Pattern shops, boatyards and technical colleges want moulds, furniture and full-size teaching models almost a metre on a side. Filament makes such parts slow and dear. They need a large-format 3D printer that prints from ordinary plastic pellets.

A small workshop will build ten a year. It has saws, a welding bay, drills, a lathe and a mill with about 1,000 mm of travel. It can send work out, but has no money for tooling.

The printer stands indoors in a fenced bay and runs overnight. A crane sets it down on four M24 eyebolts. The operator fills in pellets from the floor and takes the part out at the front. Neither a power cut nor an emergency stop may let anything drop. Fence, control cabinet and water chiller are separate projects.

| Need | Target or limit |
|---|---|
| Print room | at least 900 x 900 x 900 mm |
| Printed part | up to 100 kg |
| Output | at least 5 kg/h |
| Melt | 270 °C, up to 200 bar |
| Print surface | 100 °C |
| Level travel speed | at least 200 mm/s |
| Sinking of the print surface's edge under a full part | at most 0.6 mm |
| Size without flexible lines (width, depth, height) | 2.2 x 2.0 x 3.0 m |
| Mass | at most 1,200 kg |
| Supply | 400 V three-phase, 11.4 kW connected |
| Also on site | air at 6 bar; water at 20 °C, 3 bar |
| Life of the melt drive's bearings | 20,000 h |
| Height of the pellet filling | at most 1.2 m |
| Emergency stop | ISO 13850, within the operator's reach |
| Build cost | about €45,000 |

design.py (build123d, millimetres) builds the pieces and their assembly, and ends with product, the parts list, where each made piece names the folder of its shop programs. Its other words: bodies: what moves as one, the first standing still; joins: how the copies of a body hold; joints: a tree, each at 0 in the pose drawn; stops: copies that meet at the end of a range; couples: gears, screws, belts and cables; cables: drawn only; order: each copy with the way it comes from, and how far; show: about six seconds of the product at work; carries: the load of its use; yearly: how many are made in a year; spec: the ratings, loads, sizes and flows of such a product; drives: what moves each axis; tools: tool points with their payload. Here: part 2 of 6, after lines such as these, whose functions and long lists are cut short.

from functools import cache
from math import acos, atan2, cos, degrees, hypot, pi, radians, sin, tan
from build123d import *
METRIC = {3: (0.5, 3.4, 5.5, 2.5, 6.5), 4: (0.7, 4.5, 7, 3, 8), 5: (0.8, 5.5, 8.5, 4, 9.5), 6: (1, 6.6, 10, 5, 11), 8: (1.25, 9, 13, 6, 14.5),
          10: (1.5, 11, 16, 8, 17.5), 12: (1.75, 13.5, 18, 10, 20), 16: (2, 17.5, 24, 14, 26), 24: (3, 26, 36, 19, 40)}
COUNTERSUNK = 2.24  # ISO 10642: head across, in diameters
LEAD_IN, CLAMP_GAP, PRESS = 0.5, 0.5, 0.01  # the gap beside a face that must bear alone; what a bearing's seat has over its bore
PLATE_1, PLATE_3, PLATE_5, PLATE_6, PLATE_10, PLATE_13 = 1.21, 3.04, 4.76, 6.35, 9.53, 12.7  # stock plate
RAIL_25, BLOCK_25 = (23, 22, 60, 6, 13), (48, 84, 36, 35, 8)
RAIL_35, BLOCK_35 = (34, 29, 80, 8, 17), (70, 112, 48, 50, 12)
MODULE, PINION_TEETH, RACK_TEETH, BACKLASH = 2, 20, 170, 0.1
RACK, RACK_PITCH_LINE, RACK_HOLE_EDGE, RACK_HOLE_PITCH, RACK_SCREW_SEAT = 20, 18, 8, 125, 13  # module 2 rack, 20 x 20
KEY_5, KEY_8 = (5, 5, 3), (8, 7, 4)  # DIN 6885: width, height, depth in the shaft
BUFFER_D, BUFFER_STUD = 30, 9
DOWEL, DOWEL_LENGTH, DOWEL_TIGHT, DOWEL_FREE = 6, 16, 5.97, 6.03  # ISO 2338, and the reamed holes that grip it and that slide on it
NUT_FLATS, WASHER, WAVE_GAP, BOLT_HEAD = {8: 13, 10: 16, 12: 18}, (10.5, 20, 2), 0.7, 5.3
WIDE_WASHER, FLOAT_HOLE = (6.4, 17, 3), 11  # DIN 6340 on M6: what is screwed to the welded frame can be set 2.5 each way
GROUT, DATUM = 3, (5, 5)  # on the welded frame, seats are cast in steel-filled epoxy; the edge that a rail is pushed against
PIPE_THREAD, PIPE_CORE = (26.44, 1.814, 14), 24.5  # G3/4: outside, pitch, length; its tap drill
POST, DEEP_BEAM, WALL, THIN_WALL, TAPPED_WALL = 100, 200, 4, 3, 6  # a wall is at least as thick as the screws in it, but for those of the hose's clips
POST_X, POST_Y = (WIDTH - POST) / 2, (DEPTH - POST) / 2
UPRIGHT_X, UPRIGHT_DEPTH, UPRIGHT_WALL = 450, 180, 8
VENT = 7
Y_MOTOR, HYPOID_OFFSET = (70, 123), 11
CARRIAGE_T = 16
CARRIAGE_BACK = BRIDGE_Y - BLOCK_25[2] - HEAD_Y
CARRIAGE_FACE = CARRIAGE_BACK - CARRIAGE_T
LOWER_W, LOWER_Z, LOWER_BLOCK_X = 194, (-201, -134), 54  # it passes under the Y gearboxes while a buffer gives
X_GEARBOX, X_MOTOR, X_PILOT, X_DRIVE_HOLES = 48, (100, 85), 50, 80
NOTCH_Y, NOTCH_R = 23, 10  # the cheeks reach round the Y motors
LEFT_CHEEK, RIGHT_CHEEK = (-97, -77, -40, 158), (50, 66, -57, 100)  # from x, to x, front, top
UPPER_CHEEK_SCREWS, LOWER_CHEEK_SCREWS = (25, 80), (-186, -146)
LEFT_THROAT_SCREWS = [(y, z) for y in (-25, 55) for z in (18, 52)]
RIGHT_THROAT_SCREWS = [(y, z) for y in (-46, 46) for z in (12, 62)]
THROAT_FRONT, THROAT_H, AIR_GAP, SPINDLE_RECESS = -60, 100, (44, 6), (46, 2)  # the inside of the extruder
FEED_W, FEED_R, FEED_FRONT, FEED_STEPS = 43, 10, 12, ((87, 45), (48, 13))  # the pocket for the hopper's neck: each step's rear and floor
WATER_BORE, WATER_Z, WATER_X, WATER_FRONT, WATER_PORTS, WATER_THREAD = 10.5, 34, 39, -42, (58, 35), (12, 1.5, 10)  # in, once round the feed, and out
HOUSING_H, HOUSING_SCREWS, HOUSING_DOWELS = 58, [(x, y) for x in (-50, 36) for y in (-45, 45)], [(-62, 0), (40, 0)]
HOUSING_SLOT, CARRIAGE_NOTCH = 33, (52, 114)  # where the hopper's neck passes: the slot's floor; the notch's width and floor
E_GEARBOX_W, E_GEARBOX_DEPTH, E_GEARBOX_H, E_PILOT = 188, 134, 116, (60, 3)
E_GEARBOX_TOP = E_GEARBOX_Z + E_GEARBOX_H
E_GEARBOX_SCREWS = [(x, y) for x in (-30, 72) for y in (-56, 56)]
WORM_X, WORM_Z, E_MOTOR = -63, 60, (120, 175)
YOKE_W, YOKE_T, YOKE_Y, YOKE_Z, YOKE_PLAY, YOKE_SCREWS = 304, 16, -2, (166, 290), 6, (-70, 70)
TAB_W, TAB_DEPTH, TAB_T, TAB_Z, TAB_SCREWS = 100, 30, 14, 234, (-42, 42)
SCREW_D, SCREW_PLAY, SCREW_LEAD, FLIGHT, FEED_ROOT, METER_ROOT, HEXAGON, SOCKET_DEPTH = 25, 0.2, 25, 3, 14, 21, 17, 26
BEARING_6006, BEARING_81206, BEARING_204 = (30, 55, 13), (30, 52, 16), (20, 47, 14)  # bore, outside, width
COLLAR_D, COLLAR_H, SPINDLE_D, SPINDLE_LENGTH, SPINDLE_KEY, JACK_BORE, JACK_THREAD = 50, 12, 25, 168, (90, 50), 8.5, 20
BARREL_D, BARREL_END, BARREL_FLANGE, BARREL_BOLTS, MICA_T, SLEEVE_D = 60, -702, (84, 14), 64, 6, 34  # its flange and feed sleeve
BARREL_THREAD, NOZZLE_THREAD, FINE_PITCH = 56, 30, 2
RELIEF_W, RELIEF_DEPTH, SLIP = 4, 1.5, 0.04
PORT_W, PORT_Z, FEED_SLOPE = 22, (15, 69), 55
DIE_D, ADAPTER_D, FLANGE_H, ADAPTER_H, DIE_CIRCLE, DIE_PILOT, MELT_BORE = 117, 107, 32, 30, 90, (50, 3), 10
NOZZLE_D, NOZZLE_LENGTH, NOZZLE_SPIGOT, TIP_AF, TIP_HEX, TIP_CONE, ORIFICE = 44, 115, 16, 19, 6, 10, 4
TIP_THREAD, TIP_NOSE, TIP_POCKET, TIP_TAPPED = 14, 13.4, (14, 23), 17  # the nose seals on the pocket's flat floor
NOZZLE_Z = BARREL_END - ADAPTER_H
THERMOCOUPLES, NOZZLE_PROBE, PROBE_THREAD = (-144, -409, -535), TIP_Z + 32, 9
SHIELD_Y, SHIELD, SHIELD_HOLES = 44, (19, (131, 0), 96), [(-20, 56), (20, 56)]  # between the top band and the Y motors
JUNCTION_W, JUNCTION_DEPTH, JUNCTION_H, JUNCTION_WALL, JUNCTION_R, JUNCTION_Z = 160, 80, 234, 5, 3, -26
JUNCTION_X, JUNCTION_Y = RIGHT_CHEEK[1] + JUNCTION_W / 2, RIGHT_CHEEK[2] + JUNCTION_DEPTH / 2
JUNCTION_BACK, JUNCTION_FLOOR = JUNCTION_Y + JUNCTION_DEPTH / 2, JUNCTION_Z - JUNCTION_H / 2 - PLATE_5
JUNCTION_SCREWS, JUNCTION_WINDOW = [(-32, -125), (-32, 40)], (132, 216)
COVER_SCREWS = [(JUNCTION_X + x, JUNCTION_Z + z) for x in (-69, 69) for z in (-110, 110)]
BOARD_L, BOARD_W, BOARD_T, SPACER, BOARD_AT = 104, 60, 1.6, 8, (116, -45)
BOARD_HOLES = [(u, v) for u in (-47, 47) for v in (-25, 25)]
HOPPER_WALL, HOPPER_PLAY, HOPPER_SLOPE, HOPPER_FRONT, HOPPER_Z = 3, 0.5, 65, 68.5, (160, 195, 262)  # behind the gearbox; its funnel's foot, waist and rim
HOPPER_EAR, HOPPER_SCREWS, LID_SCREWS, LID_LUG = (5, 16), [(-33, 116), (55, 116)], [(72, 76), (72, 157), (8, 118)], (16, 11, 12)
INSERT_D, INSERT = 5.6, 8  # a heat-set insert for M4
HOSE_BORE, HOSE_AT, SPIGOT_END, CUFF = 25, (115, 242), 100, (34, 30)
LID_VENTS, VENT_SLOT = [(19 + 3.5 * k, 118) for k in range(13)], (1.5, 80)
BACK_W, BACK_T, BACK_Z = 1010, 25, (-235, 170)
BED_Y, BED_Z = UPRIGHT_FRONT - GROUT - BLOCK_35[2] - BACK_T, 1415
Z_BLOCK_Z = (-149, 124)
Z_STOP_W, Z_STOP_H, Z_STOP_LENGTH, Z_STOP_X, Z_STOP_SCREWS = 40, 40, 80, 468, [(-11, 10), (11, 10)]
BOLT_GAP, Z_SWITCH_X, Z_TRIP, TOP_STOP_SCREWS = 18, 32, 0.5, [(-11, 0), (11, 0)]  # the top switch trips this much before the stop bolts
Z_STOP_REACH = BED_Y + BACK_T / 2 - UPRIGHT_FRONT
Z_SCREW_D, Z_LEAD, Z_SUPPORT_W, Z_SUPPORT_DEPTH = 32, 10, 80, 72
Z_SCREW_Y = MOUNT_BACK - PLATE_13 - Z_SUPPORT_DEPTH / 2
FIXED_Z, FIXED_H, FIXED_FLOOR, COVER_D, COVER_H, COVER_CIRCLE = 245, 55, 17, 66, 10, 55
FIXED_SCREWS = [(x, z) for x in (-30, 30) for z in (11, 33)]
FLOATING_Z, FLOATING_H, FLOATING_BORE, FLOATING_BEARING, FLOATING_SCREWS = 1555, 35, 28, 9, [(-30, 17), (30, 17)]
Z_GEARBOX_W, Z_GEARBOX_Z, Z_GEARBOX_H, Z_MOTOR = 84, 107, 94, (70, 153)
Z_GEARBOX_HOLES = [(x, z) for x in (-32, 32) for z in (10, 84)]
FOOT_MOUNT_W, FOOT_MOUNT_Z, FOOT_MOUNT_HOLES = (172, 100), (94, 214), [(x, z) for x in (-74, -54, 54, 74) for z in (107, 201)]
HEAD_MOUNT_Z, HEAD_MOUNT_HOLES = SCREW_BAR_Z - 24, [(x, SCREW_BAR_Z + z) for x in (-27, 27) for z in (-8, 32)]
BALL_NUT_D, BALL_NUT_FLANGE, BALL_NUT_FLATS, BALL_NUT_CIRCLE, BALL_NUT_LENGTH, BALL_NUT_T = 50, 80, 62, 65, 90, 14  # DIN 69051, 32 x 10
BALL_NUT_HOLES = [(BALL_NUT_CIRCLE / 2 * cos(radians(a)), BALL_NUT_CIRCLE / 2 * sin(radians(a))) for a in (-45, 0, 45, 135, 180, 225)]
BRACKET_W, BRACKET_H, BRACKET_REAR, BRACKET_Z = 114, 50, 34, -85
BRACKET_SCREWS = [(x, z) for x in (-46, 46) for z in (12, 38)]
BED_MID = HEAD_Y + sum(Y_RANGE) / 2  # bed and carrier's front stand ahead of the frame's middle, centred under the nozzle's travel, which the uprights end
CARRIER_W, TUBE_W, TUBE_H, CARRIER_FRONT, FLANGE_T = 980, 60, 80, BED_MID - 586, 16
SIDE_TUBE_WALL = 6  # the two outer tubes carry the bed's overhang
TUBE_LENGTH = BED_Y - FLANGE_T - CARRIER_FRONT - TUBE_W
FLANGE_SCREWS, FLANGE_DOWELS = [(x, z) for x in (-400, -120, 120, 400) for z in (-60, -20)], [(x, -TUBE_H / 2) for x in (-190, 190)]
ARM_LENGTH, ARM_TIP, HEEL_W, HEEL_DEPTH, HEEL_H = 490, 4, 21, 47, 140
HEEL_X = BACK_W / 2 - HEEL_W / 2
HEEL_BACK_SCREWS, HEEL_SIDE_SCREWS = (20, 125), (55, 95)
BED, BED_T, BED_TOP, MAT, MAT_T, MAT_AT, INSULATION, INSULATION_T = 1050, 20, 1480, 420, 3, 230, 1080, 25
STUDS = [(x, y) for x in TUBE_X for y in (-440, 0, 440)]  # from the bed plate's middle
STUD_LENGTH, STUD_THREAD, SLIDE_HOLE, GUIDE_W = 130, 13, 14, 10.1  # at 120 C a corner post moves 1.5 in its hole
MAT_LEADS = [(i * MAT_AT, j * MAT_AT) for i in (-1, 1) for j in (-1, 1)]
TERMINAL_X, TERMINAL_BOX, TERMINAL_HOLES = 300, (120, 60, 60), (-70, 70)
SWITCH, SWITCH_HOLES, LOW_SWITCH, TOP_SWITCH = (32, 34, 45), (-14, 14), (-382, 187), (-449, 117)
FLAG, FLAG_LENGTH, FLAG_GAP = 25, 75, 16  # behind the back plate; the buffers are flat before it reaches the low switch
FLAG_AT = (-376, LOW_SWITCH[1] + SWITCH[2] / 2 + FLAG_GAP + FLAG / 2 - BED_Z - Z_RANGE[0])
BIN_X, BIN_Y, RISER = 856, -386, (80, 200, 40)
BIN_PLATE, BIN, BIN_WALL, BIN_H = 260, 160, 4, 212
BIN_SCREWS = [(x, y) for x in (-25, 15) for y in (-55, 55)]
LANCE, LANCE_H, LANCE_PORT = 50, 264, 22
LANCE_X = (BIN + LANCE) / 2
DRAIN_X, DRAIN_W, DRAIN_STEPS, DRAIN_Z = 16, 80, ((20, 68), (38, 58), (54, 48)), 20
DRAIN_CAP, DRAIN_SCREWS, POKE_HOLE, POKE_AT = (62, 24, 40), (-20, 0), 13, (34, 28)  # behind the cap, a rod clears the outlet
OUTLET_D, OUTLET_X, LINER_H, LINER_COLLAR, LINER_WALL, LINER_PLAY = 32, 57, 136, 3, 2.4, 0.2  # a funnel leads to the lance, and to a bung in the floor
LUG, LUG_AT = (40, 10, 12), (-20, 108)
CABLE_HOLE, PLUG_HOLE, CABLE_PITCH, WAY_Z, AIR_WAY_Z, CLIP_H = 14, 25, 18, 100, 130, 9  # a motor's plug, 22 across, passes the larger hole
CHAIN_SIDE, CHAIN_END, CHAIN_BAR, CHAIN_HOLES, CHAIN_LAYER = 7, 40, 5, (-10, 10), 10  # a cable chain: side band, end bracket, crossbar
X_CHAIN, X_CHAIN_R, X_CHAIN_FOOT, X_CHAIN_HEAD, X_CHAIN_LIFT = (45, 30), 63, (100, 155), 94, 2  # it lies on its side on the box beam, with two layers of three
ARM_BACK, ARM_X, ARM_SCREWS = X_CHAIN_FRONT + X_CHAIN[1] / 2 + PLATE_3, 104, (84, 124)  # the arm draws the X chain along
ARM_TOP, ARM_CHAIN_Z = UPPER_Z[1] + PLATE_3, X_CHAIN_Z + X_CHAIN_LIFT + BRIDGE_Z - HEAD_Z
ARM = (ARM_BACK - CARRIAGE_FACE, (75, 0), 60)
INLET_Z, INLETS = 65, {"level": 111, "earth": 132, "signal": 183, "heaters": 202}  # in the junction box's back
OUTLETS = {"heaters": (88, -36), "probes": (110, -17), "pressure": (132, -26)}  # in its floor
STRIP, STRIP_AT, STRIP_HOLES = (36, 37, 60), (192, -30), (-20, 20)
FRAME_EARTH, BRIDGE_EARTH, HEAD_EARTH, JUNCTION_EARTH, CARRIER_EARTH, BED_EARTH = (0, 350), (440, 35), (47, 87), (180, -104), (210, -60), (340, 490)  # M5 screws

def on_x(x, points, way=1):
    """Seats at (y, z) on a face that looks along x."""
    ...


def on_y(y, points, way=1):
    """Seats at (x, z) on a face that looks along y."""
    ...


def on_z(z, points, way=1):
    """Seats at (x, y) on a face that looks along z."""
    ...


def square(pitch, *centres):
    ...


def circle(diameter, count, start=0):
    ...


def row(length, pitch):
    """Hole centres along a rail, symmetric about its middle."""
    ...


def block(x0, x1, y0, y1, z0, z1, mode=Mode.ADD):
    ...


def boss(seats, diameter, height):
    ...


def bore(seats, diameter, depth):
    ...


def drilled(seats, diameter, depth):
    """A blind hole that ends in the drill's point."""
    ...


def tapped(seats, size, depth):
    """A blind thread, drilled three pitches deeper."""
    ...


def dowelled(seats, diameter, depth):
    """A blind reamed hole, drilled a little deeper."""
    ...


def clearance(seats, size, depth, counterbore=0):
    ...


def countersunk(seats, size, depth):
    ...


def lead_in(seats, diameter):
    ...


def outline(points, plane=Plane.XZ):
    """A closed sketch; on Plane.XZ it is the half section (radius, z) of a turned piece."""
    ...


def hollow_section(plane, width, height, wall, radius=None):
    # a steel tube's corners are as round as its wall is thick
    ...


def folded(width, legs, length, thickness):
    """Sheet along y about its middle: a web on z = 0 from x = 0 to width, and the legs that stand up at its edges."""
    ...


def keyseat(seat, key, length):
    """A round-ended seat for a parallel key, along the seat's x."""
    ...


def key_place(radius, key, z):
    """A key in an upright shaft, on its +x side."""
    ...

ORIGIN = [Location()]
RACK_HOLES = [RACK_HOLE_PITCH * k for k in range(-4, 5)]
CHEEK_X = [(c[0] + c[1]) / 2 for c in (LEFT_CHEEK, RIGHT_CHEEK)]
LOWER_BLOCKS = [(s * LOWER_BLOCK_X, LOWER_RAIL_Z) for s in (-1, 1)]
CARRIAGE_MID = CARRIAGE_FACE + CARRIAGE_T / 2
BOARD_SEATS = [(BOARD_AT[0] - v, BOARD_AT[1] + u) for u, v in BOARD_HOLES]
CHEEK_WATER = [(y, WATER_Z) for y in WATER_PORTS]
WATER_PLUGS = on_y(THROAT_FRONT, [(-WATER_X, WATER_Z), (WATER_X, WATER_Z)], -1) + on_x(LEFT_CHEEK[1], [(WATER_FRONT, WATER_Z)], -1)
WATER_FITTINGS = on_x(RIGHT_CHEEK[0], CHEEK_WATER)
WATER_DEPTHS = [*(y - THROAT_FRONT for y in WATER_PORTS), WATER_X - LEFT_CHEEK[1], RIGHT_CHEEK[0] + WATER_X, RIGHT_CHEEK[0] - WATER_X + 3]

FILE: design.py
def make_lower_carriage():
    with BuildPart() as plate:
        block(-LOWER_W / 2, LOWER_W / 2, CARRIAGE_FACE, CARRIAGE_BACK, *LOWER_Z)
        clearance(on_y(CARRIAGE_FACE, square(BLOCK_25[3], *LOWER_BLOCKS), -1), 6, CARRIAGE_T, counterbore=7)
        clearance(on_y(CARRIAGE_BACK, [(x, z) for x in CHEEK_X for z in LOWER_CHEEK_SCREWS]), 8, CARRIAGE_T, counterbore=9)
    return plate.part


def cheek_notch(x):
    with BuildSketch(Plane.YZ.offset(x)) as sketch:
        with Locations((NOTCH_Y, LOWER_Z[1])):
            RectangleRounded(CARRIAGE_FACE, -LOWER_Z[1], NOTCH_R, align=Align.MIN)
    return sketch.sketch


def cheek(x0, x1, front, top):
    """A C-shaped plate; the Y motors pass through its notch."""
    with BuildPart() as part:
        block(x0, x1, front, CARRIAGE_FACE, LOWER_Z[0], top)
        extrude(cheek_notch(x0), x1 - x0, mode=Mode.SUBTRACT)
        tapped(on_y(CARRIAGE_FACE, [((x0 + x1) / 2, z) for z in UPPER_CHEEK_SCREWS + LOWER_CHEEK_SCREWS]), 8, 20)
    return part.part


def make_left_cheek():
    x0, x1 = LEFT_CHEEK[:2]
    with BuildPart() as part:
        add(cheek(*LEFT_CHEEK))
        clearance(on_x(x0, LEFT_THROAT_SCREWS, -1), 8, x1 - x0, counterbore=13)
    return part.part


def make_right_cheek():
    x0, x1 = RIGHT_CHEEK[:2]
    with BuildPart() as part:
        add(cheek(*RIGHT_CHEEK))
        clearance(on_x(x1, RIGHT_THROAT_SCREWS), 8, x1 - x0, counterbore=9)
        bore(on_x(x1, JUNCTION_SCREWS), 6, x1 - x0)  # M6
        bore(on_x(x1, [HEAD_EARTH]), 5, x1 - x0)  # M5
        bore(on_x(x1, CHEEK_WATER), WATER_THREAD[0] + 5, x1 - x0)
    return part.part


def feed_pocket(rear, floor, play=0):
    with BuildSketch(Plane.XY.offset(floor)) as sketch:
        with Locations((0, FEED_FRONT + play)):
            RectangleRounded(FEED_W - 2 * play, rear - FEED_FRONT, FEED_R - play, align=(Align.CENTER, Align.MIN))
    return sketch.sketch


def make_throat():
    """Water runs round the barrel's feed sleeve, and also takes the heat of bearings and gearbox."""
    x0, x1, top, under = LEFT_CHEEK[1], RIGHT_CHEEK[0], on_z(THROAT_H, [(0, 0)]), on_z(0, [(0, 0)], -1)
    with BuildPart() as throat:
        block(x0, x1, THROAT_FRONT, CARRIAGE_FACE, 0, THROAT_H)
        bore(top, SLEEVE_D, THROAT_H)
        bore(top, *SPINDLE_RECESS)
        bore(under, *AIR_GAP)
        lead_in(on_z(AIR_GAP[1], [(0, 0)], -1), SLEEVE_D)
        for rear, floor in FEED_STEPS:
            extrude(feed_pocket(rear, floor), THROAT_H, mode=Mode.SUBTRACT)
        for mouth, depth in zip(WATER_PLUGS + WATER_FITTINGS, WATER_DEPTHS):
            drilled([mouth], WATER_BORE, depth)
            bore([mouth], WATER_THREAD[0], WATER_THREAD[2])  # M12 x 1.5
        tapped(on_z(0, square(BARREL_BOLTS), -1), 10, 18)
        tapped(on_z(0, SHIELD_HOLES, -1), 4, 9)
        tapped(on_z(THROAT_H, HOUSING_SCREWS), 10, 22)
        dowelled(on_z(THROAT_H, HOUSING_DOWELS), DOWEL_TIGHT, DOWEL_LENGTH / 2)
        tapped(on_x(x0, LEFT_THROAT_SCREWS, -1), 8, 20)
        tapped(on_x(x1, RIGHT_THROAT_SCREWS), 8, 20)
    return throat.part


def make_heat_shield():
    """Bright sheet with air on both sides; its lip gives its heat to the throat."""
    with BuildPart() as shield:
        add(folded(*SHIELD, PLATE_1))
        clearance(on_z(PLATE_1, [(y - SHIELD_Y, x) for x, y in SHIELD_HOLES]), 4, PLATE_1)
    return shield.part


SPINDLE_SEAT, SPINDLE_COLLAR, SOCKET_SCREW_Z = BEARING_6006[0] + PRESS, BEARING_6006[2] + COLLAR_H, BEARING_6006[2] + 6.5
THRUST_TOP, GREASE_WAY = SPINDLE_COLLAR + BEARING_81206[2], on_y(-E_GEARBOX_DEPTH / 2, [(0, SOCKET_SCREW_Z)], -1)


def make_bearing_housing():
    under, top = on_z(0, [(0, 0)], -1), on_z(HOUSING_H, [(0, 0)])
    with BuildPart() as housing:
        block(LEFT_CHEEK[1], E_GEARBOX_W / 2, -E_GEARBOX_DEPTH / 2, E_GEARBOX_DEPTH / 2, 0, HOUSING_H)
        block(-FEED_W / 2, FEED_W / 2, HOUSING_SLOT, E_GEARBOX_DEPTH / 2, 0, HOUSING_H, Mode.SUBTRACT)
        bore(under, BEARING_6006[1], BEARING_6006[2] + 1)  # it floats, so that the thrust bearing takes the melt's push
        bore(under, BEARING_81206[1] + 1, THRUST_TOP)  # clear of both washers; at 200 bar and 120 rpm the rollers last 30,000 hours
        lead_in(under, BEARING_6006[1])
        bore(top, BEARING_81206[0] + 3, HOUSING_H)
        bore(top, *E_PILOT)
        lead_in(top, E_PILOT[0])
        clearance(on_z(HOUSING_H, HOUSING_SCREWS), 10, HOUSING_H, counterbore=17)
        tapped(on_z(HOUSING_H, E_GEARBOX_SCREWS), 8, 19)
        dowelled(on_z(0, HOUSING_DOWELS, -1), DOWEL_FREE, DOWEL_LENGTH / 2 + 2)
        tapped(on_y(E_GEARBOX_DEPTH / 2, [(x, z - THROAT_H) for x, z in HOPPER_SCREWS]), 5, 13)
        bore(GREASE_WAY, 6.8, E_GEARBOX_DEPTH / 2)  # with the grease nipple out, a key reaches the extruder screw's set screw
        bore(GREASE_WAY, 8, 10)  # M8
    return housing.part


SPINDLE_KEY_AT = key_place(SPINDLE_D / 2, KEY_8, SPINDLE_KEY[0] + SPINDLE_KEY[1] / 2)
SPINDLE_PROFILE = [(SPINDLE_SEAT / 2 - LEAD_IN, 0), (SPINDLE_SEAT / 2, LEAD_IN), (SPINDLE_SEAT / 2, BEARING_6006[2]), (19, BEARING_6006[2]), (COLLAR_D / 2, BEARING_6006[2] + 1),
                   (COLLAR_D / 2, SPINDLE_COLLAR), (BEARING_81206[0] / 2, SPINDLE_COLLAR), (BEARING_81206[0] / 2, THRUST_TOP),
                   (SPINDLE_D / 2, THRUST_TOP + 2.5), (SPINDLE_D / 2, SPINDLE_LENGTH - 1), (SPINDLE_D / 2 - 1, SPINDLE_LENGTH)]


def make_spindle():
    """Hollow: with yoke and die off, a jacking screw and a rod push a stuck extruder screw out."""
    top = on_z(SPINDLE_LENGTH, [(0, 0)])
    with BuildPart() as spindle:
        revolve(outline([(0, 0), *SPINDLE_PROFILE, (0, SPINDLE_LENGTH)]), Axis.Z)
        drilled(on_z(0, [(0, 0)], -1), HEXAGON + 0.5, SOCKET_DEPTH + 3)
        with BuildSketch():
            RegularPolygon(HEXAGON / 2, 6, major_radius=False)
        extrude(amount=SOCKET_DEPTH, mode=Mode.SUBTRACT)
        bore(top, JACK_BORE, SPINDLE_LENGTH)
        bore(top, 10, JACK_THREAD)  # M10
        bore(on_y(COLLAR_D / 2, [(0, SOCKET_SCREW_Z)]), 6, COLLAR_D / 2)  # M6 set screw
        extrude(keyseat(SPINDLE_KEY_AT, KEY_8, SPINDLE_KEY[1]), KEY_8[2], mode=Mode.SUBTRACT)
    return spindle.part


def stud(diameter, shoulder, end):
    """The half section of an outside thread from its shoulder to its end, with relief and chamfer."""
    way, r = (1 if end > shoulder else -1), diameter / 2
    return [(r - RELIEF_DEPTH, shoulder), (r - RELIEF_DEPTH, shoulder + way * RELIEF_W), (r, shoulder + way * RELIEF_W), (r, end - way * RELIEF_DEPTH), (r - RELIEF_DEPTH, end)]


def socket(diameter, floor, mouth):
    """The half section of a blind inside thread from its floor to its mouth, with relief."""
    way, r = (1 if mouth > floor else -1), diameter / 2
    return [(r + 0.3, floor), (r + 0.3, floor + way * RELIEF_W), (r, floor + way * RELIEF_W), (r, mouth)]


# Each joint of the melt's way seals on the end face round the bore, and has a gap at its shoulder.
def make_die_flange():
    with BuildPart() as flange:
        revolve(outline([(BARREL_THREAD / 2, CLAMP_GAP), (DIE_D / 2, CLAMP_GAP), (DIE_D / 2, FLANGE_H - 1), (DIE_D / 2 - 1, FLANGE_H), (BARREL_THREAD / 2, FLANGE_H)]), Axis.Z)  # M56 x 2
        clearance(on_z(FLANGE_H, circle(DIE_CIRCLE, 6)), 8, FLANGE_H, counterbore=9)
    return flange.part


def make_die_adapter():
    """Its top is z = 0; a cone leads the melt from the barrel to the nozzle."""
    floor = NOZZLE_SPIGOT - ADAPTER_H
    with BuildPart() as adapter:
        revolve(outline([(DIE_PILOT[0] / 2, 0), (ADAPTER_D / 2, 0), (ADAPTER_D / 2, 1 - ADAPTER_H), (ADAPTER_D / 2 - 1, -ADAPTER_H), *socket(NOZZLE_THREAD, floor, -ADAPTER_H)[::-1],
                         (MELT_BORE / 2, floor), (MELT_BORE / 2, floor + 3), (SCREW_D / 2, -DIE_PILOT[1]), (DIE_PILOT[0] / 2, -DIE_PILOT[1])]), Axis.Z)
        tapped(on_z(0, circle(DIE_CIRCLE, 6)), 8, 19)
        tapped(on_y(ADAPTER_D / 2, [(0, -ADAPTER_H / 2)]), 6, PROBE_THREAD)
    return adapter.part


def make_nozzle_body():
    """The adapter's underside is z = 0."""
    with BuildPart() as body:
        revolve(outline([(MELT_BORE / 2, -NOZZLE_LENGTH), (NOZZLE_D / 2 - LEAD_IN, -NOZZLE_LENGTH), (NOZZLE_D / 2, LEAD_IN - NOZZLE_LENGTH), (NOZZLE_D / 2, -CLAMP_GAP),
                         *stud(NOZZLE_THREAD, -CLAMP_GAP, NOZZLE_SPIGOT), (MELT_BORE / 2, NOZZLE_SPIGOT)]), Axis.Z)
        bore(on_z(-NOZZLE_LENGTH, [(0, 0)], -1), *TIP_POCKET)
        bore(on_z(-NOZZLE_LENGTH, [(0, 0)], -1), 16, TIP_TAPPED)  # M16
        tapped(on_y(NOZZLE_D / 2, [(0, NOZZLE_PROBE - NOZZLE_Z)]), 6, PROBE_THREAD)
        drilled(on_z(-NOZZLE_LENGTH, circle(32, 2), -1), 5, 6)  # for a pin spanner
    return body.part


def make_nozzle_tip():
    """The body's end is z = 0."""
    end, nose = -TIP_HEX - TIP_CONE, TIP_POCKET[1]
    with BuildPart() as tip:
        revolve(outline([(0, end), (3.5, end), (TIP_AF / 2 - 0.5, -TIP_HEX), (TIP_AF, -TIP_HEX), (TIP_AF, -CLAMP_GAP), *stud(16, -CLAMP_GAP, TIP_THREAD)[:-1],
                         (TIP_NOSE / 2, TIP_THREAD), (TIP_NOSE / 2, nose), (0, nose)]), Axis.Z)
        with BuildSketch():
            RegularPolygon(TIP_AF / 2, 6, major_radius=False)
        extrude(amount=nose, both=True, mode=Mode.INTERSECT)
        drilled(on_z(nose, [(0, 0)]), MELT_BORE, nose + TIP_HEX)
        bore(on_z(end, [(0, 0)], -1), ORIFICE, TIP_CONE)
    return tip.part


def make_yoke():
    """A guard that stands astride the gearbox, in front of the motor."""
    with BuildPart() as yoke:
        with BuildSketch(Plane.XZ):
            with Locations((0, YOKE_Z[0] - E_GEARBOX_TOP)):
                RectangleRounded(YOKE_W, YOKE_Z[1] - YOKE_Z[0], 2, align=(Align.CENTER, Align.MIN))
            RectangleRounded(E_GEARBOX_W + 2 * YOKE_PLAY, 2 * E_GEARBOX_H, YOKE_PLAY, align=(Align.CENTER, Align.MAX), mode=Mode.SUBTRACT)
        extrude(amount=YOKE_T / 2, both=True)
        clearance(on_z(YOKE_Z[1] - E_GEARBOX_TOP, [(x, 0) for x in YOKE_SCREWS]), 6, YOKE_Z[1] - E_GEARBOX_TOP, counterbore=7)
    return yoke.part


def make_grip_tab():
    with BuildPart() as tab:
        block(-TAB_W / 2, TAB_W / 2, -TAB_DEPTH, 0, -TAB_T / 2, TAB_T / 2)
        clearance(on_y(-TAB_DEPTH, [(x, 0) for x in TAB_SCREWS], -1), 5, TAB_DEPTH, counterbore=14)
    return tab.part


FEED_RISE, HOPPER_FLARE, NECK_HALF = tan(radians(FEED_SLOPE)), 1 / tan(radians(HOPPER_SLOPE)), FEED_W / 2 - HOPPER_PLAY
NECK_SKIN = HOPPER_WALL / cos(radians(FEED_SLOPE))  # a sloping wall of the neck, measured upright
NECK_REAR = SCREW_D / 2 + (HOPPER_Z[0] - PORT_Z[0] + NECK_SKIN) / FEED_RISE


def feed_floor(y):
    """One slope runs from the funnel down to the screw."""
    return PORT_Z[0] + (y - SCREW_D / 2) * FEED_RISE

def neck_roof(y):
    return THROAT_H - HOPPER_PLAY + (y - HOUSING_SLOT - HOPPER_PLAY) * FEED_RISE


def funnel_section(z, inset=0):
    """Above its foot the left wall gives way to the E motor."""
    flare = (z - HOPPER_Z[0]) * HOPPER_FLARE
    left = -NECK_HALF if z < HOPPER_Z[1] else 0
    with BuildSketch(Plane.XY.offset(z)) as sketch:
        with Locations((left + inset, HOPPER_FRONT + inset)):
            Rectangle(NECK_HALF + flare - left - 2 * inset, NECK_REAR + flare - HOPPER_FRONT - 2 * inset, align=Align.MIN)
    return sketch.sketch


def hopper_room():
    """It narrows all the way to the barrel's port, and has no ledge."""
    foot, front, half, port = HOPPER_Z[0], HOPPER_FRONT + HOPPER_WALL, NECK_HALF - HOPPER_WALL, PORT_W / 2
    taper = [(port, 0), (port, FEED_FRONT + 2), (half, HOUSING_SLOT), (half, NECK_REAR)]
    with BuildPart() as room:
        extrude(outline([(0, feed_floor(0)), (NECK_REAR - HOPPER_WALL, foot), (front, foot), (front, neck_roof(front) - NECK_SKIN), (0, neck_roof(0) - NECK_SKIN)], Plane.YZ), half, both=True)
        extrude(outline(taper + [(-x, y) for x, y in taper[::-1]], Plane.XY), foot, both=True, mode=Mode.INTERSECT)
        loft([funnel_section(z, HOPPER_WALL) for z in HOPPER_Z], ruled=True)
    return room.part


def make_hopper():
    """Its neck stands in the throat's pocket; the hose blows the pellets in under the lid."""
    (foot, _, rim), front, low, wall = HOPPER_Z, FEED_FRONT + HOPPER_PLAY, FEED_STEPS[1][1] + HOPPER_PLAY, HOPPER_WALL
    heel, ear = SCREW_D / 2 + (low - PORT_Z[0] + NECK_SKIN) / FEED_RISE, E_GEARBOX_DEPTH / 2 + HOPPER_EAR[0]
    (left, z), (right, _) = HOPPER_SCREWS
    spigot = SPIGOT_END - NECK_HALF - (HOSE_AT[1] - HOSE_BORE / 2 - foot) * HOPPER_FLARE + wall
    with BuildPart() as hopper:
        extrude(outline([(front, low), (heel, low), (NECK_REAR, foot), (HOPPER_FRONT, foot), (HOPPER_FRONT, neck_roof(HOPPER_FRONT)), (front, neck_roof(front))], Plane.YZ), NECK_HALF, both=True)
        extrude(feed_pocket(2 * NECK_REAR, 0, HOPPER_PLAY), foot, mode=Mode.INTERSECT)
        bore(on_z(THROAT_H, [(0, 0)]), SLEEVE_D + 2 * HOPPER_PLAY, THROAT_H)
        loft([funnel_section(z) for z in HOPPER_Z], ruled=True)
        block(left - 7, right + 7, E_GEARBOX_DEPTH / 2, ear, z - HOPPER_EAR[1] / 2, z + HOPPER_EAR[1] / 2)
        boss(on_x(SPIGOT_END, [HOSE_AT], -1), HOSE_BORE, spigot)
        add(hopper_room(), mode=Mode.SUBTRACT)
        bore(on_x(SPIGOT_END, [HOSE_AT]), HOSE_BORE - 4, spigot + wall)
        clearance(on_y(ear, HOPPER_SCREWS), 5, HOPPER_EAR[0])
        with Locations(*on_z(rim, LID_SCREWS)):
            Box(*LID_LUG, align=(Align.CENTER, Align.CENTER, Align.MAX))
        bore(on_z(rim, LID_SCREWS), INSERT_D, INSERT + 1)
    return hopper.part


def make_hopper_lid():
    """The hose's air leaves through its slots."""
    rim = HOPPER_Z[2]
    with BuildPart() as lid:
        block(0, LID_SCREWS[0][0] + LID_LUG[0] / 2, HOPPER_FRONT, NECK_REAR + (rim - HOPPER_Z[0]) * HOPPER_FLARE, 0, HOPPER_WALL)
        with Locations(*on_z(0, LID_VENTS)):
            Box(*VENT_SLOT, 2 * HOPPER_WALL, mode=Mode.SUBTRACT)
        clearance(on_z(HOPPER_WALL, LID_SCREWS), 4, HOPPER_WALL)
    return lid.part


JUNCTION_FRONT, JUNCTION_END = RIGHT_CHEEK[2], RIGHT_CHEEK[1] + JUNCTION_W
JUNCTION_INLETS, STRIP_SCREWS = [(x, INLET_Z) for x in INLETS.values()], [(STRIP_AT[0], STRIP_AT[1] + z) for z in STRIP_HOLES]


def junction_window():
    with BuildSketch(Plane.XZ.offset(-JUNCTION_FRONT)) as sketch:
        with Locations((JUNCTION_X, JUNCTION_Z)):
            RectangleRounded(*JUNCTION_WINDOW, NOTCH_R)
    return sketch.sketch


def make_junction_box():
    """It is screwed to the cheek, and opens to the front: board and terminals lie on its back wall."""
    wall = JUNCTION_WALL
    with BuildPart() as box:
        extrude(hollow_section(Plane((JUNCTION_X, JUNCTION_Y, JUNCTION_Z)), JUNCTION_W, JUNCTION_DEPTH, wall, JUNCTION_R), JUNCTION_H / 2, both=True)
        extrude(junction_window(), -wall, mode=Mode.SUBTRACT)
        bore(on_y(JUNCTION_FRONT, COVER_SCREWS, -1), 4, wall)  # M4
        clearance(on_x(RIGHT_CHEEK[1], JUNCTION_SCREWS, -1), 6, wall)
        bore(on_x(JUNCTION_END, JUNCTION_SCREWS), CABLE_HOLE, wall)  # for the driver
        bore(on_y(JUNCTION_BACK, JUNCTION_INLETS), CABLE_HOLE, wall)
        bore(on_y(JUNCTION_BACK, BOARD_SEATS), 3, wall)  # M3
        bore(on_y(JUNCTION_BACK, [JUNCTION_EARTH]), 5, wall)  # M5
        clearance(on_y(JUNCTION_BACK, STRIP_SCREWS), 4, wall)
    return box.part


def junction_end(holes):
    with BuildPart() as plate:
        with BuildSketch():
            with Locations((JUNCTION_X, JUNCTION_Y)):
                RectangleRounded(JUNCTION_W, JUNCTION_DEPTH, JUNCTION_R)
            for hole in holes:
                with Locations(hole):
                    Circle(CABLE_HOLE / 2, mode=Mode.SUBTRACT)
        extrude(amount=PLATE_5)
    return plate.part


def make_junction_roof():
    return junction_end([])


def make_junction_floor():
    return junction_end(OUTLETS.values())


def make_junction_cover():
    with BuildPart() as cover:
        with BuildSketch():
            RectangleRounded(JUNCTION_W - 2 * JUNCTION_R, JUNCTION_H + 2 * PLATE_5, JUNCTION_R)
        extrude(amount=PLATE_5)
        countersunk(on_z(PLATE_5, [(x - JUNCTION_X, z - JUNCTION_Z) for x, z in COVER_SCREWS]), 4, PLATE_5)
    return cover.part


def make_head_board():
    with BuildPart() as board:
        with BuildSketch():
            Rectangle(BOARD_L, BOARD_W)
            with Locations(*BOARD_HOLES):
                Circle(1.6, mode=Mode.SUBTRACT)
        extrude(amount=BOARD_T)
    return board.part


def make_cable_arm():
    """From the carriage's top over the bridge plate, and down to the X chain."""
    with BuildPart() as arm:
        add(folded(*ARM, PLATE_3))
        clearance(on_z(PLATE_3, [(ARM_BACK - CARRIAGE_MID, ARM_X - x) for x in ARM_SCREWS]), 5, PLATE_3)
        clearance(on_x(PLATE_3, [(ARM_X - X_CHAIN_HEAD + x, ARM_TOP - ARM_CHAIN_Z) for x in CHAIN_HOLES]), 4, PLATE_3)
    return arm.part


# ================================================================ Z axis
def make_z_stop():
    """Its back is y = 0; the buffer stands on its top."""
    with BuildPart() as stop:
        block(-Z_STOP_W / 2, Z_STOP_W / 2, -Z_STOP_LENGTH, 0, -Z_STOP_H / 2, Z_STOP_H / 2)
        clearance(on_y(-Z_STOP_LENGTH, Z_STOP_SCREWS, -1), 8, Z_STOP_LENGTH)
        tapped(on_z(Z_STOP_H / 2, [(0, Z_STOP_REACH)]), 8, 12)
    return stop.part


def make_z_top_stop():
    """Its back is y = 0; turned over, it serves the other side. Its bolt is set so that the bed stops short of the hot nozzle."""
    with BuildPart() as stop:
        block(-Z_STOP_W / 2, Z_SWITCH_X + 14, -Z_STOP_LENGTH, 0, -Z_STOP_H / 2, Z_STOP_H / 2)
        clearance(on_y(-Z_STOP_LENGTH, TOP_STOP_SCREWS, -1), 8, Z_STOP_LENGTH)
        bore(on_z(Z_STOP_H / 2, [(0, Z_STOP_REACH)]), 8, Z_STOP_H)  # M8
        bore(on_z(Z_STOP_H / 2, [(Z_SWITCH_X, Z_STOP_REACH)]), 12, Z_STOP_H)  # M12 x 1
    return stop.part


def make_fixed_block():
    top, recess = on_z(FIXED_H, [(0, 0)]), FIXED_H - COVER_H - CLAMP_GAP
    with BuildPart() as support:
        block(-Z_SUPPORT_W / 2, Z_SUPPORT_W / 2, -Z_SUPPORT_DEPTH / 2, Z_SUPPORT_DEPTH / 2, 0, FIXED_H)
        bore(top, COVER_D, FIXED_H - recess)
        bore(top, BEARING_204[1], FIXED_H - FIXED_FLOOR)
        bore(top, 41, FIXED_H)
        lead_in(on_z(recess, [(0, 0)]), BEARING_204[1])
        tapped(on_z(recess, circle(COVER_CIRCLE, 4)), 4, 9)
        tapped(on_y(Z_SUPPORT_DEPTH / 2, FIXED_SCREWS), 8, 15)
    return support.part


def make_bearing_cover():
    r, bore_r = COVER_D / 2 - 0.1, Z_SCREW_D / 2 + 0.5
    with BuildPart() as cover:
        revolve(outline([(20.5, 0), (r - LEAD_IN, 0), (r, LEAD_IN), (r, COVER_H), (bore_r, COVER_H), (bore_r, 1), (20.5, 1)]), Axis.Z)  # it presses on the outer ring only
        clearance(on_z(COVER_H, circle(COVER_CIRCLE, 4)), 4, COVER_H, counterbore=5)
    return cover.part


def make_floating_block():
    under = on_z(0, [(0, 0)], -1)
    with BuildPart() as support:
        block(-Z_SUPPORT_W / 2, Z_SUPPORT_W / 2, -Z_SUPPORT_DEPTH / 2, Z_SUPPORT_DEPTH / 2, 0, FLOATING_H)
        bore(under, BEARING_204[1], FLOATING_BORE)
        lead_in(under, BEARING_204[1])
        tapped(on_y(Z_SUPPORT_DEPTH / 2, FLOATING_SCREWS), 8, 15)
    return support.part


def make_foot_mount():
    """Flat in x and y, as seen from behind; its origin lies under the gearbox's axis."""
    with BuildPart() as plate:
        with BuildSketch():
            with Locations((0, FOOT_MOUNT_Z[0] - Z_GEARBOX_Z)):
                RectangleRounded(FOOT_MOUNT_W[0], FOOT_MOUNT_Z[1] - FOOT_MOUNT_Z[0], 3, align=(Align.CENTER, Align.MIN))
            RectangleRounded(FOOT_MOUNT_W[1], FIXED_Z + FIXED_H - Z_GEARBOX_Z, 3, align=(Align.CENTER, Align.MIN))
        extrude(amount=PLATE_13)
        bore(on_z(PLATE_13, [(x, z - Z_GEARBOX_Z) for x, z in FOOT_MOUNT_HOLES]), FLOAT_HOLE, PLATE_13)
        countersunk(on_z(PLATE_13, Z_GEARBOX_HOLES), 6, PLATE_13)
        countersunk(on_z(PLATE_13, [(x, FIXED_Z + z - Z_GEARBOX_Z) for x, z in FIXED_SCREWS]), 8, PLATE_13)
    return plate.part


def make_head_mount():
    """Flat in x and y, as seen from behind."""
    with BuildPart() as plate:
        with BuildSketch():
            RectangleRounded(Z_SUPPORT_W + 4, FLOATING_Z + FLOATING_H - HEAD_MOUNT_Z, 3, align=(Align.CENTER, Align.MIN))
        extrude(amount=PLATE_13)
        bore(on_z(PLATE_13, [(x, z - HEAD_MOUNT_Z) for x, z in HEAD_MOUNT_HOLES]), FLOAT_HOLE, PLATE_13)
        countersunk(on_z(PLATE_13, [(x, FLOATING_Z + z - HEAD_MOUNT_Z) for x, z in FLOATING_SCREWS]), 8, PLATE_13)
    return plate.part


BRACKET_FRONT = BED_Y + BACK_T - Z_SCREW_Y
Z_BLOCKS = [(s * UPRIGHT_X, z) for s in (-1, 1) for z in Z_BLOCK_Z]
HEEL_BOLTS = [(s * HEEL_X, BACK_Z[0] + z) for s in (-1, 1) for z in HEEL_BACK_SCREWS]
BRACKET_BOLTS = [(x, BRACKET_Z + z) for x, z in BRACKET_SCREWS]
BED_CABLE_HOLES = [(TERMINAL_X + way * CABLE_PITCH / 2, -TUBE_H / 2) for way in (-1, 1)]
TOP_SWITCH_HOLES = [(TOP_SWITCH[0], TOP_SWITCH[1] + z) for z in SWITCH_HOLES]


def make_nut_bracket():
    under = on_z(0, [(0, 0)], -1)
    with BuildPart() as bracket:
        block(-BRACKET_W / 2, BRACKET_W / 2, BRACKET_FRONT, BRACKET_REAR, 0, BRACKET_H)
        bore(under, BALL_NUT_D, BRACKET_H)
        lead_in(under, BALL_NUT_D)
        tapped(on_z(0, BALL_NUT_HOLES, -1), 8, 19)
        tapped(on_y(BRACKET_FRONT, BRACKET_SCREWS, -1), 10, 24)
    return bracket.part


# ================================================================ bed
def make_back_plate():
    with BuildPart() as plate:
        block(-BACK_W / 2, BACK_W / 2, 0, BACK_T, *BACK_Z)
        clearance(on_y(0, square(BLOCK_35[3], *Z_BLOCKS), -1), 8, BACK_T, counterbore=10)
        clearance(on_y(0, BRACKET_BOLTS, -1), 10, BACK_T, counterbore=11)
        bore(on_y(0, FLANGE_SCREWS, -1), 12, BACK_T)  # M12
        bore(on_y(0, HEEL_BOLTS, -1), 10, BACK_T)  # M10
        tapped(on_y(0, TOP_SWITCH_HOLES, -1), 4, 12)
        dowelled(on_y(0, FLANGE_DOWELS, -1), DOWEL_TIGHT, DOWEL_LENGTH / 2)
        tapped(on_y(BACK_T, [FLAG_AT]), 8, 17)
        bore(on_y(0, BED_CABLE_HOLES, -1), CABLE_HOLE, BACK_T)
    return plate.part


def make_switch_flag():
    with BuildPart() as flag:
        block(-FLAG / 2, FLAG / 2, 0, FLAG_LENGTH, -FLAG / 2, FLAG / 2)
        clearance(on_y(FLAG_LENGTH, [(0, 0)]), 8, FLAG_LENGTH)
    return flag.part


def make_carrier_flange():
    with BuildPart() as flange:
        block(-CARRIER_W / 2, CARRIER_W / 2, -FLANGE_T, 0, -TUBE_H, 0)
        clearance(on_y(0, FLANGE_SCREWS), 12, FLANGE_T)
        bore(on_y(0, FLANGE_DOWELS), DOWEL + 0.3, FLANGE_T)  # it hangs on the dowels until its screws are in
        bore(on_y(0, BED_CABLE_HOLES), CABLE_HOLE, FLANGE_T)
        bore(on_y(0, [(TERMINAL_X + x, -TUBE_H / 2) for x in TERMINAL_HOLES] + [CARRIER_EARTH]), 5, FLANGE_T)  # M5
    return flange.part


TUBE_HOLES = [(0, BED_MID + y - CARRIER_FRONT - TUBE_W) for x, y in STUDS if x == 0]


def make_carrier_tube():
    """It runs back from y = 0, at the front tube."""
    with BuildPart() as tube:
        extrude(hollow_section(Plane.XZ, TUBE_W, TUBE_H, SIDE_TUBE_WALL), -TUBE_LENGTH)
        bore(on_z(TUBE_H / 2, TUBE_HOLES), SLIDE_HOLE, TUBE_H)
    return tube.part


def make_middle_tube():
    """It locates the bed: the centre rod is clamped in a close hole, and the other two slide in slots that point at it."""
    with BuildPart() as tube:
        extrude(hollow_section(Plane.XZ, TUBE_W, TUBE_H, WALL), -TUBE_LENGTH)
        bore(on_z(TUBE_H / 2, [TUBE_HOLES[1]]), GUIDE_W, TUBE_H)
        with Locations(*TUBE_HOLES[::2]):
            Box(GUIDE_W, SLIDE_HOLE, TUBE_H, mode=Mode.SUBTRACT)
    return tube.part


def make_carrier_front():
    with BuildPart() as tube:
        extrude(hollow_section(Plane.YZ, TUBE_W, TUBE_H, WALL), CARRIER_W / 2 - PLATE_3, both=True)
        bore(on_z(-TUBE_H / 2, [(0, 0)], -1), VENT, WALL)
    return tube.part


def make_carrier_cap():
    with BuildPart() as cap:
        with BuildSketch():
            RectangleRounded(TUBE_W, TUBE_H, WALL)
        extrude(amount=PLATE_3)
    return cap.part


def make_bed_arm():
    """Flat in x and y: x runs forward from the back plate, y up to the carrier's underside."""
    drop = BACK_Z[0] + TUBE_H
    with BuildPart() as arm:
        extrude(outline([(0, 0), (0, drop), (ARM_LENGTH, -ARM_TIP), (ARM_LENGTH, 0)], Plane.XY), PLATE_10, dir=(0, 0, 1))
        clearance(on_z(PLATE_10, [(HEEL_DEPTH / 2, drop + z) for z in HEEL_SIDE_SCREWS]), 10, PLATE_10)
    return arm.part


def make_heel():
    with BuildPart() as heel:
        block(-HEEL_W / 2, HEEL_W / 2, -HEEL_DEPTH, 0, 0, HEEL_H)
        clearance(on_y(0, [(0, z) for z in HEEL_BACK_SCREWS]), 10, HEEL_DEPTH)
        bore(on_x(HEEL_W / 2, [(-HEEL_DEPTH / 2, z) for z in HEEL_SIDE_SCREWS]), 10, HEEL_W)  # M10
    return heel.part


def make_bed_plate():
    with BuildPart() as plate:
        block(-BED / 2, BED / 2, -BED / 2, BED / 2, 0, BED_T)
        tapped(on_z(0, STUDS, -1), 8, STUD_THREAD)
        tapped(on_z(0, [BED_EARTH], -1), 5, 11)
    return plate.part


def make_insulation():
    with BuildPart() as board:
        block(-INSULATION / 2, INSULATION / 2, -INSULATION / 2, INSULATION / 2, -INSULATION_T, 0)
        bore(on_z(0, STUDS), 18, INSULATION_T)
        bore(on_z(0, MAT_LEADS), CABLE_HOLE, INSULATION_T)
        bore(on_z(0, [(BED_EARTH[0] + 3, BED_EARTH[1])]), 24, INSULATION_T)
    return board.part


BED_POST_COLLAR = -MAT_T - INSULATION_T
BED_POST_END = BED_POST_COLLAR - 3
BED_POST_PROFILE = [(15, BED_POST_END), (15, BED_POST_COLLAR), (8, BED_POST_COLLAR), (8, 0), (3.1, 0), (3.1, 2), (4, 2), (4, STUD_THREAD - 3), (3, STUD_THREAD - 2)]


def make_bed_post():
    """Its M8 stud stands in the bed plate, its collar carries the insulation, and a levelling rod screws into it from below."""
    with BuildPart() as post:
        revolve(outline([(0, BED_POST_END), *BED_POST_PROFILE, (0, STUD_THREAD - 2)]), Axis.Z)
        tapped(on_z(BED_POST_END, [(0, 0)], -1), 10, 17)
    return post.part


# ================================================================ pellet bin
def make_bin_riser():
    with BuildPart() as riser:
        block(-RISER[0] / 2, RISER[0] / 2, -RISER[1] / 2, RISER[1] / 2, -RISER[2], 0)
        tapped(on_z(0, [(x + BIN_X - POST_X, y) for x, y in BIN_SCREWS]), 6, 16)
    return riser.part


def make_bin_plate():
    with BuildPart() as plate:
        with BuildSketch():
            RectangleRounded(BIN_PLATE, BIN_PLATE, 2)
        extrude(amount=PLATE_6)
        clearance(on_z(PLATE_6, BIN_SCREWS), 6, PLATE_6)
        bore(on_z(PLATE_6, [(LANCE_X, 0)]), 6, PLATE_6)  # M6 for the air jet
        bore(on_z(PLATE_6, [(OUTLET_X, 0)]), OUTLET_D, PLATE_6)
    return plate.part


def make_bin():
    with BuildPart() as box:
        extrude(hollow_section(Plane.XY, BIN, BIN, BIN_WALL), BIN_H)
        bore(on_x(BIN / 2, [(0, DRAIN_Z)]), LANCE_PORT, BIN_WALL)
        bore(on_y(-BIN / 2, [POKE_AT], -1), POKE_HOLE, BIN_WALL)
    return box.part


LINER_HALF = BIN / 2 - BIN_WALL - LINER_PLAY


def liner_funnel(inset):
    """With a straight collar at each end."""
    with BuildPart() as funnel:
        for z in (0, LINER_COLLAR):
            with BuildSketch(Plane.XY.offset(z)):
                with Locations((LINER_HALF - inset, 0)):
                    Rectangle(LINER_HALF - OUTLET_X + OUTLET_D / 2 + LINER_WALL - 2 * inset, OUTLET_D + 2 * (LINER_WALL - inset), align=(Align.MAX, Align.CENTER))
        for z in (LINER_H - LINER_COLLAR, LINER_H):
            with BuildSketch(Plane.XY.offset(z)):
                Rectangle(2 * (LINER_HALF - inset), 2 * (LINER_HALF - inset))
        loft(ruled=True)
    return funnel.part


def make_bin_liner():
    """No wall is flatter than 48 degrees, so the bin runs empty."""
    rib = POKE_HOLE * sin(radians(45)) + LINER_WALL
    with BuildPart() as liner:
        add(liner_funnel(0))
        block(POKE_AT[0] - rib, POKE_AT[0] + rib, -LINER_HALF, 0, POKE_AT[1] - rib, LINER_H)
        add(liner_funnel(LINER_WALL), mode=Mode.SUBTRACT)
        bore(on_x(LINER_HALF, [(0, DRAIN_Z)]), LANCE_PORT, 2 * LINER_WALL)
        with Locations(Pos(POKE_AT[0], -LINER_HALF, POKE_AT[1]) * Rot(Y=45)):  # square on its corner, so that it prints without support
            Box(POKE_HOLE, LINER_HALF, POKE_HOLE, align=(Align.CENTER, Align.MIN, Align.CENTER), mode=Mode.SUBTRACT)
    return liner.part


def make_lance():
    """An air jet under it draws the pellets in at the side, and blows them up a hose to the hopper."""
    with BuildPart() as lance:
        block(-LANCE / 2, LANCE / 2, -LANCE / 2, LANCE / 2, 0, LANCE_H)
        bore(on_z(LANCE_H, [(0, 0)]), PIPE_CORE, LANCE_H)
        bore(on_z(LANCE_H, [(0, 0)]), PIPE_THREAD[0], PIPE_THREAD[2])  # G3/4
        bore(on_x(-LANCE / 2, [(0, DRAIN_Z)], -1), LANCE_PORT, LANCE / 2)
    return lance.part


def make_drain_block():
    reach = DRAIN_STEPS[-1][0]
    with BuildPart() as drain:
        for depth, height in DRAIN_STEPS:
            block(-DRAIN_W / 2, DRAIN_W / 2, -depth, 0, 0, height)
        bore(on_y(-reach, [(POKE_AT[0] - DRAIN_X, POKE_AT[1])], -1), POKE_HOLE, reach)
        tapped(on_y(-reach, [(x, DRAIN_Z) for x in DRAIN_SCREWS], -1), 6, 14)
    return drain.part


def make_drain_cap():
    width, depth, height = DRAIN_CAP
    with BuildPart() as cap:
        block(-width / 2, width / 2, -depth, 0, -height / 2, height / 2)
        clearance(on_y(-depth, [(x, 0) for x in DRAIN_SCREWS], -1), 6, depth, counterbore=10)
    return cap.part


def make_bin_lug():
    with BuildPart() as lug:
        block(-LUG[0] / 2, LUG[0] / 2, -LUG[1], 0, -LUG[2] / 2, LUG[2] / 2)
    return lug.part


# ================================================================ bought parts
def hexagon(plane, across_flats):
    with BuildSketch(plane) as sketch:
        RegularPolygon(across_flats / 2, 6, major_radius=False)
    return sketch.sketch


@cache
def fastener(standard, size, length):
    """Screws, bolts, rods, inserts, washers and nuts, each on the face that it bears on."""
    r, (_, _, head, key, _) = size / 2, METRIC[size]
    shank = [(0, -length), (r - 0.5, -length), (r, 0.5 - length)]
    with BuildPart() as part:
        if standard == "ISO4762":
            revolve(outline([*shank, (r, 0), (head / 2, 0), (head / 2, 0.9 * size), (head / 2 - 0.1 * size, size), (0, size)]), Axis.Z)
            extrude(hexagon(Plane.XY.offset(size), key), -0.55 * size, mode=Mode.SUBTRACT)
        elif standard == "ISO10642":
            revolve(outline([*shank, (r, r - COUNTERSUNK * r), (COUNTERSUNK * r, 0), (0, 0)]), Axis.Z)
            extrude(hexagon(Plane.XY, key - 1), -0.44 * size, mode=Mode.SUBTRACT)
        elif standard in ("ISO4026", "ROD"):
            revolve(outline([*shank, (r, 0), (0, 0)]), Axis.Z)
            if standard == "ISO4026":
                extrude(hexagon(Plane.XY, r), -r, mode=Mode.SUBTRACT)
        elif standard == "ISO4017":
            revolve(outline([*shank, (r, 0), (0, 0)]), Axis.Z)
            extrude(hexagon(Plane.XY, NUT_FLATS[size]), BOLT_HEAD)
        elif standard == "INSERT":
            revolve(outline([(r, -length), (INSERT_D / 2, -length), (INSERT_D / 2, 0), (r, 0)]), Axis.Z)
        elif standard in ("ISO7089", "DIN137"):
            boss(ORIGIN, WASHER[1], length)
            bore(on_z(length, [(0, 0)]), WASHER[0], length)
        else:
            extrude(hexagon(Plane.XY, NUT_FLATS[size]), length - 3 * (standard == "ISO7040"))
            boss(ORIGIN, NUT_FLATS[size] - 1, length)
            bore(on_z(length, [(0, 0)]), size, length)
    return part.part


def make_wide_washer():
    with BuildPart() as washer:
        boss(ORIGIN, *WIDE_WASHER[1:])
        bore(on_z(WIDE_WASHER[2], [(0, 0)]), WIDE_WASHER[0], WIDE_WASHER[2])
    return washer.part


def grout(length, width, holes, size, datum=False):
    """A seat of epoxy under z = 0. A rail's is cast against a master straightedge, a mount's behind the mount when that has been set."""
    with BuildPart() as seat:
        block(-length / 2, length / 2, -width / 2, width / 2, -GROUT, 0)
        if datum:
            block(-length / 2, length / 2, width / 2 - DATUM[0], width / 2, 0, DATUM[1])
        clearance(on_z(0, holes), size, GROUT)
    return seat.part


def mount_grout(width, holes):
    """It reaches half a washer's width beyond the holes' centres."""
    low, high = min(z for _, z in holes), max(z for _, z in holes)
    return grout(width, high - low + WIDE_WASHER[1], [(x, z - (low + high) / 2) for x, z in holes], 6)


def rail_section(plane, rail, play=0):
    w, h = rail[0] / 2 + play, rail[1] + play
    half = [(w, 0), (w, 0.25 * h), (0.75 * w, 0.4 * h), (0.75 * w, 0.6 * h), (w, 0.75 * h), (w, 0.9 * h), (0.85 * w, h)]
    return outline(half + [(-y, z) for y, z in half[::-1]], plane)


def profile_rail(rail, length):
    with BuildPart() as part:
        extrude(rail_section(Plane.YZ, rail), length / 2, both=True)
        clearance(on_z(rail[1], [(x, 0) for x in row(length, rail[2])]), rail[3], rail[1], counterbore=rail[1] - rail[4])
    return part.part


def guide_block(rail, size):
    width, length, height, pattern, depth = size
    with BuildPart() as part:
        block(-length / 2 + 12, length / 2 - 12, -width / 2, width / 2, 6, height)
        block(-length / 2, length / 2, -width / 2 + 1, width / 2 - 1, 6, height - 1)  # end caps with wipers
        extrude(rail_section(Plane.YZ, rail, 0.04), length, both=True, mode=Mode.SUBTRACT)
        bore(on_z(height, square(pattern)), rail[3], depth)
    return part.part

def make_rack():
    """Its back is y = 0; there is a gap at its middle."""
    pitch, slope = pi * MODULE, tan(radians(20))
    tip, root = pitch / 4 - BACKLASH / 2 - MODULE * slope, pitch / 4 - BACKLASH / 2 + 1.25 * MODULE * slope
    end, floor = RACK_TEETH * pitch / 2, RACK_PITCH_LINE - 1.25 * MODULE
    teeth = [((k + 0.5) * pitch - end + x, y) for k in range(RACK_TEETH) for x, y in ((-root, floor), (-tip, RACK), (tip, RACK), (root, floor))]
    with BuildPart() as rack:
        extrude(outline([(-end, 0), (-end, floor), *teeth, (end, floor), (end, 0)], Plane.XY), RACK, dir=(0, 0, 1))
        clearance(on_z(RACK, [(x, RACK_HOLE_EDGE) for x in RACK_HOLES]), 6, RACK, counterbore=RACK - RACK_SCREW_SEAT)
    return rack.part


def buffer(length):
    """A rubber buffer on an M8 stud."""
    with BuildPart() as part:
        revolve(outline([(0, -BUFFER_STUD), (4, -BUFFER_STUD), (4, 0), (BUFFER_D / 2, 0), (BUFFER_D / 2, length - 2), (BUFFER_D / 2 - 2, length), (0, length)]), Axis.Z)
    return part.part


def parallel_key(key, length):
    with BuildPart() as part:
        extrude(keyseat(Location(), key, length), key[1])
    return part.part


def bearing_ring(size, outer):
    """The balls are a ridge on the inner ring, which runs in the outer ring's groove."""
    inside, outside, width = size
    race, balls = (inside + share * (outside - inside) for share in (0.32, 0.5))
    with BuildPart() as ring:
        if outer:
            boss(ORIGIN, outside, width)
            bore(on_z(width, [(0, 0)]), race + 0.1, width)
            bore(on_z(0.7 * width + 0.03, [(0, 0)]), balls + 0.06, 0.4 * width + 0.06)
        else:
            boss(ORIGIN, race, width)
            boss(on_z(0.3 * width, [(0, 0)]), balls, 0.4 * width)
            bore(on_z(width, [(0, 0)]), inside, width)
    return ring.part


def thrust_ring(upper):
    """The shaft washer, or the housing washer with the rollers and their cage."""
    r, big, height, washer = BEARING_81206[0] / 2, BEARING_81206[1] / 2, BEARING_81206[2], 4.25
    with BuildPart() as ring:
        if upper:
            revolve(outline([(r + 1, washer), (big - 1, washer), (big - 1, height - washer), (big, height - washer), (big, height), (r + 1, height)]), Axis.Z)
        else:
            revolve(outline([(r, 0), (big, 0), (big, washer), (r, washer)]), Axis.Z)
    return ring.part


MOTOR_SOCKET = (20, 8)
Y_SOCKET, Z_SOCKET = Pos(Z=Y_MOTOR[1]), Pos(Z=Z_MOTOR[1])
X_SOCKET, E_SOCKET = on_x(-X_MOTOR[0] / 2, [(0, X_MOTOR[1] - 15)], -1)[0], on_y(E_MOTOR[0] / 2, [(0, E_MOTOR[1] - 15)])[0]


# A servo motor stands along z on its flange: windings in front, then its brake if it has one, and the encoder under the rear cap.
def motor_case(size, shaft, socket, is_round=False, access=False):
    across, length = size
    with BuildPart() as case:
        if is_round:
            revolve(outline([(0, 0), (across / 2, 0), (across / 2, length - 2), (across / 2 - 2, length), (0, length)]), Axis.Z)
        else:
            with BuildSketch():
                RectangleRounded(across, across, 3)
            extrude(amount=length)
        boss([socket * Pos(Z=-2)], MOTOR_SOCKET[0], MOTOR_SOCKET[1] + 2)  # keyed, for power, brake and encoder
        bore(on_z(length - 26, [(0, 0)]), 0.86 * across, length - 34)
        bore(on_z(length - 4, [(0, 0)]), 0.6 * across, 16)
        bore(on_z(length - 20, [(0, 0)]), shaft + 0.08, length)
        if access:
            bore(on_z(length, square(X_DRIVE_HOLES)), 11.5, length)
    return case.part


def motor_stator(size, brake=0):
    across, length = size
    with BuildPart() as stator:
        boss(on_z(8, [(0, 0)]), 0.86 * across, length - 34)
        bore(on_z(length, [(0, 0)]), 0.5 * across + 1, length)
        if brake:
            bore(on_z(length - 26 - brake + 7, [(0, 0)]), 0.7 * across + 1, 6)  # the brake disc's room
    return stator.part


def motor_rotor(size, shaft, pinion, brake=0):
    """With magnets, encoder disc and the gearbox's input pinion or worm (diameter, from, to)."""
    across, length = size
    with BuildPart() as rotor:
        boss(on_z(-pinion[1], [(0, 0)]), shaft, pinion[1] + length - 10)
        boss(on_z(-pinion[2], [(0, 0)]), pinion[0], pinion[2] - pinion[1])
        boss(on_z(14, [(0, 0)]), 0.5 * across, length - 46 - brake)
        boss(on_z(length - 13, [(0, 0)]), 0.5 * across, 2)
        if brake:
            boss(on_z(length - 26 - brake + 2, [(0, 0)]), 0.7 * across, 4)
    return rotor.part


Y_SHAFT, Y_INPUT, X_SHAFT, X_INPUT, E_SHAFT, E_INPUT, Z_SHAFT, Z_INPUT, Z_BRAKE = 14, (13, 15, 40), 14, (8, 8, 26), 22, (27, 30, 110), 14, (13, 9, 24), 30
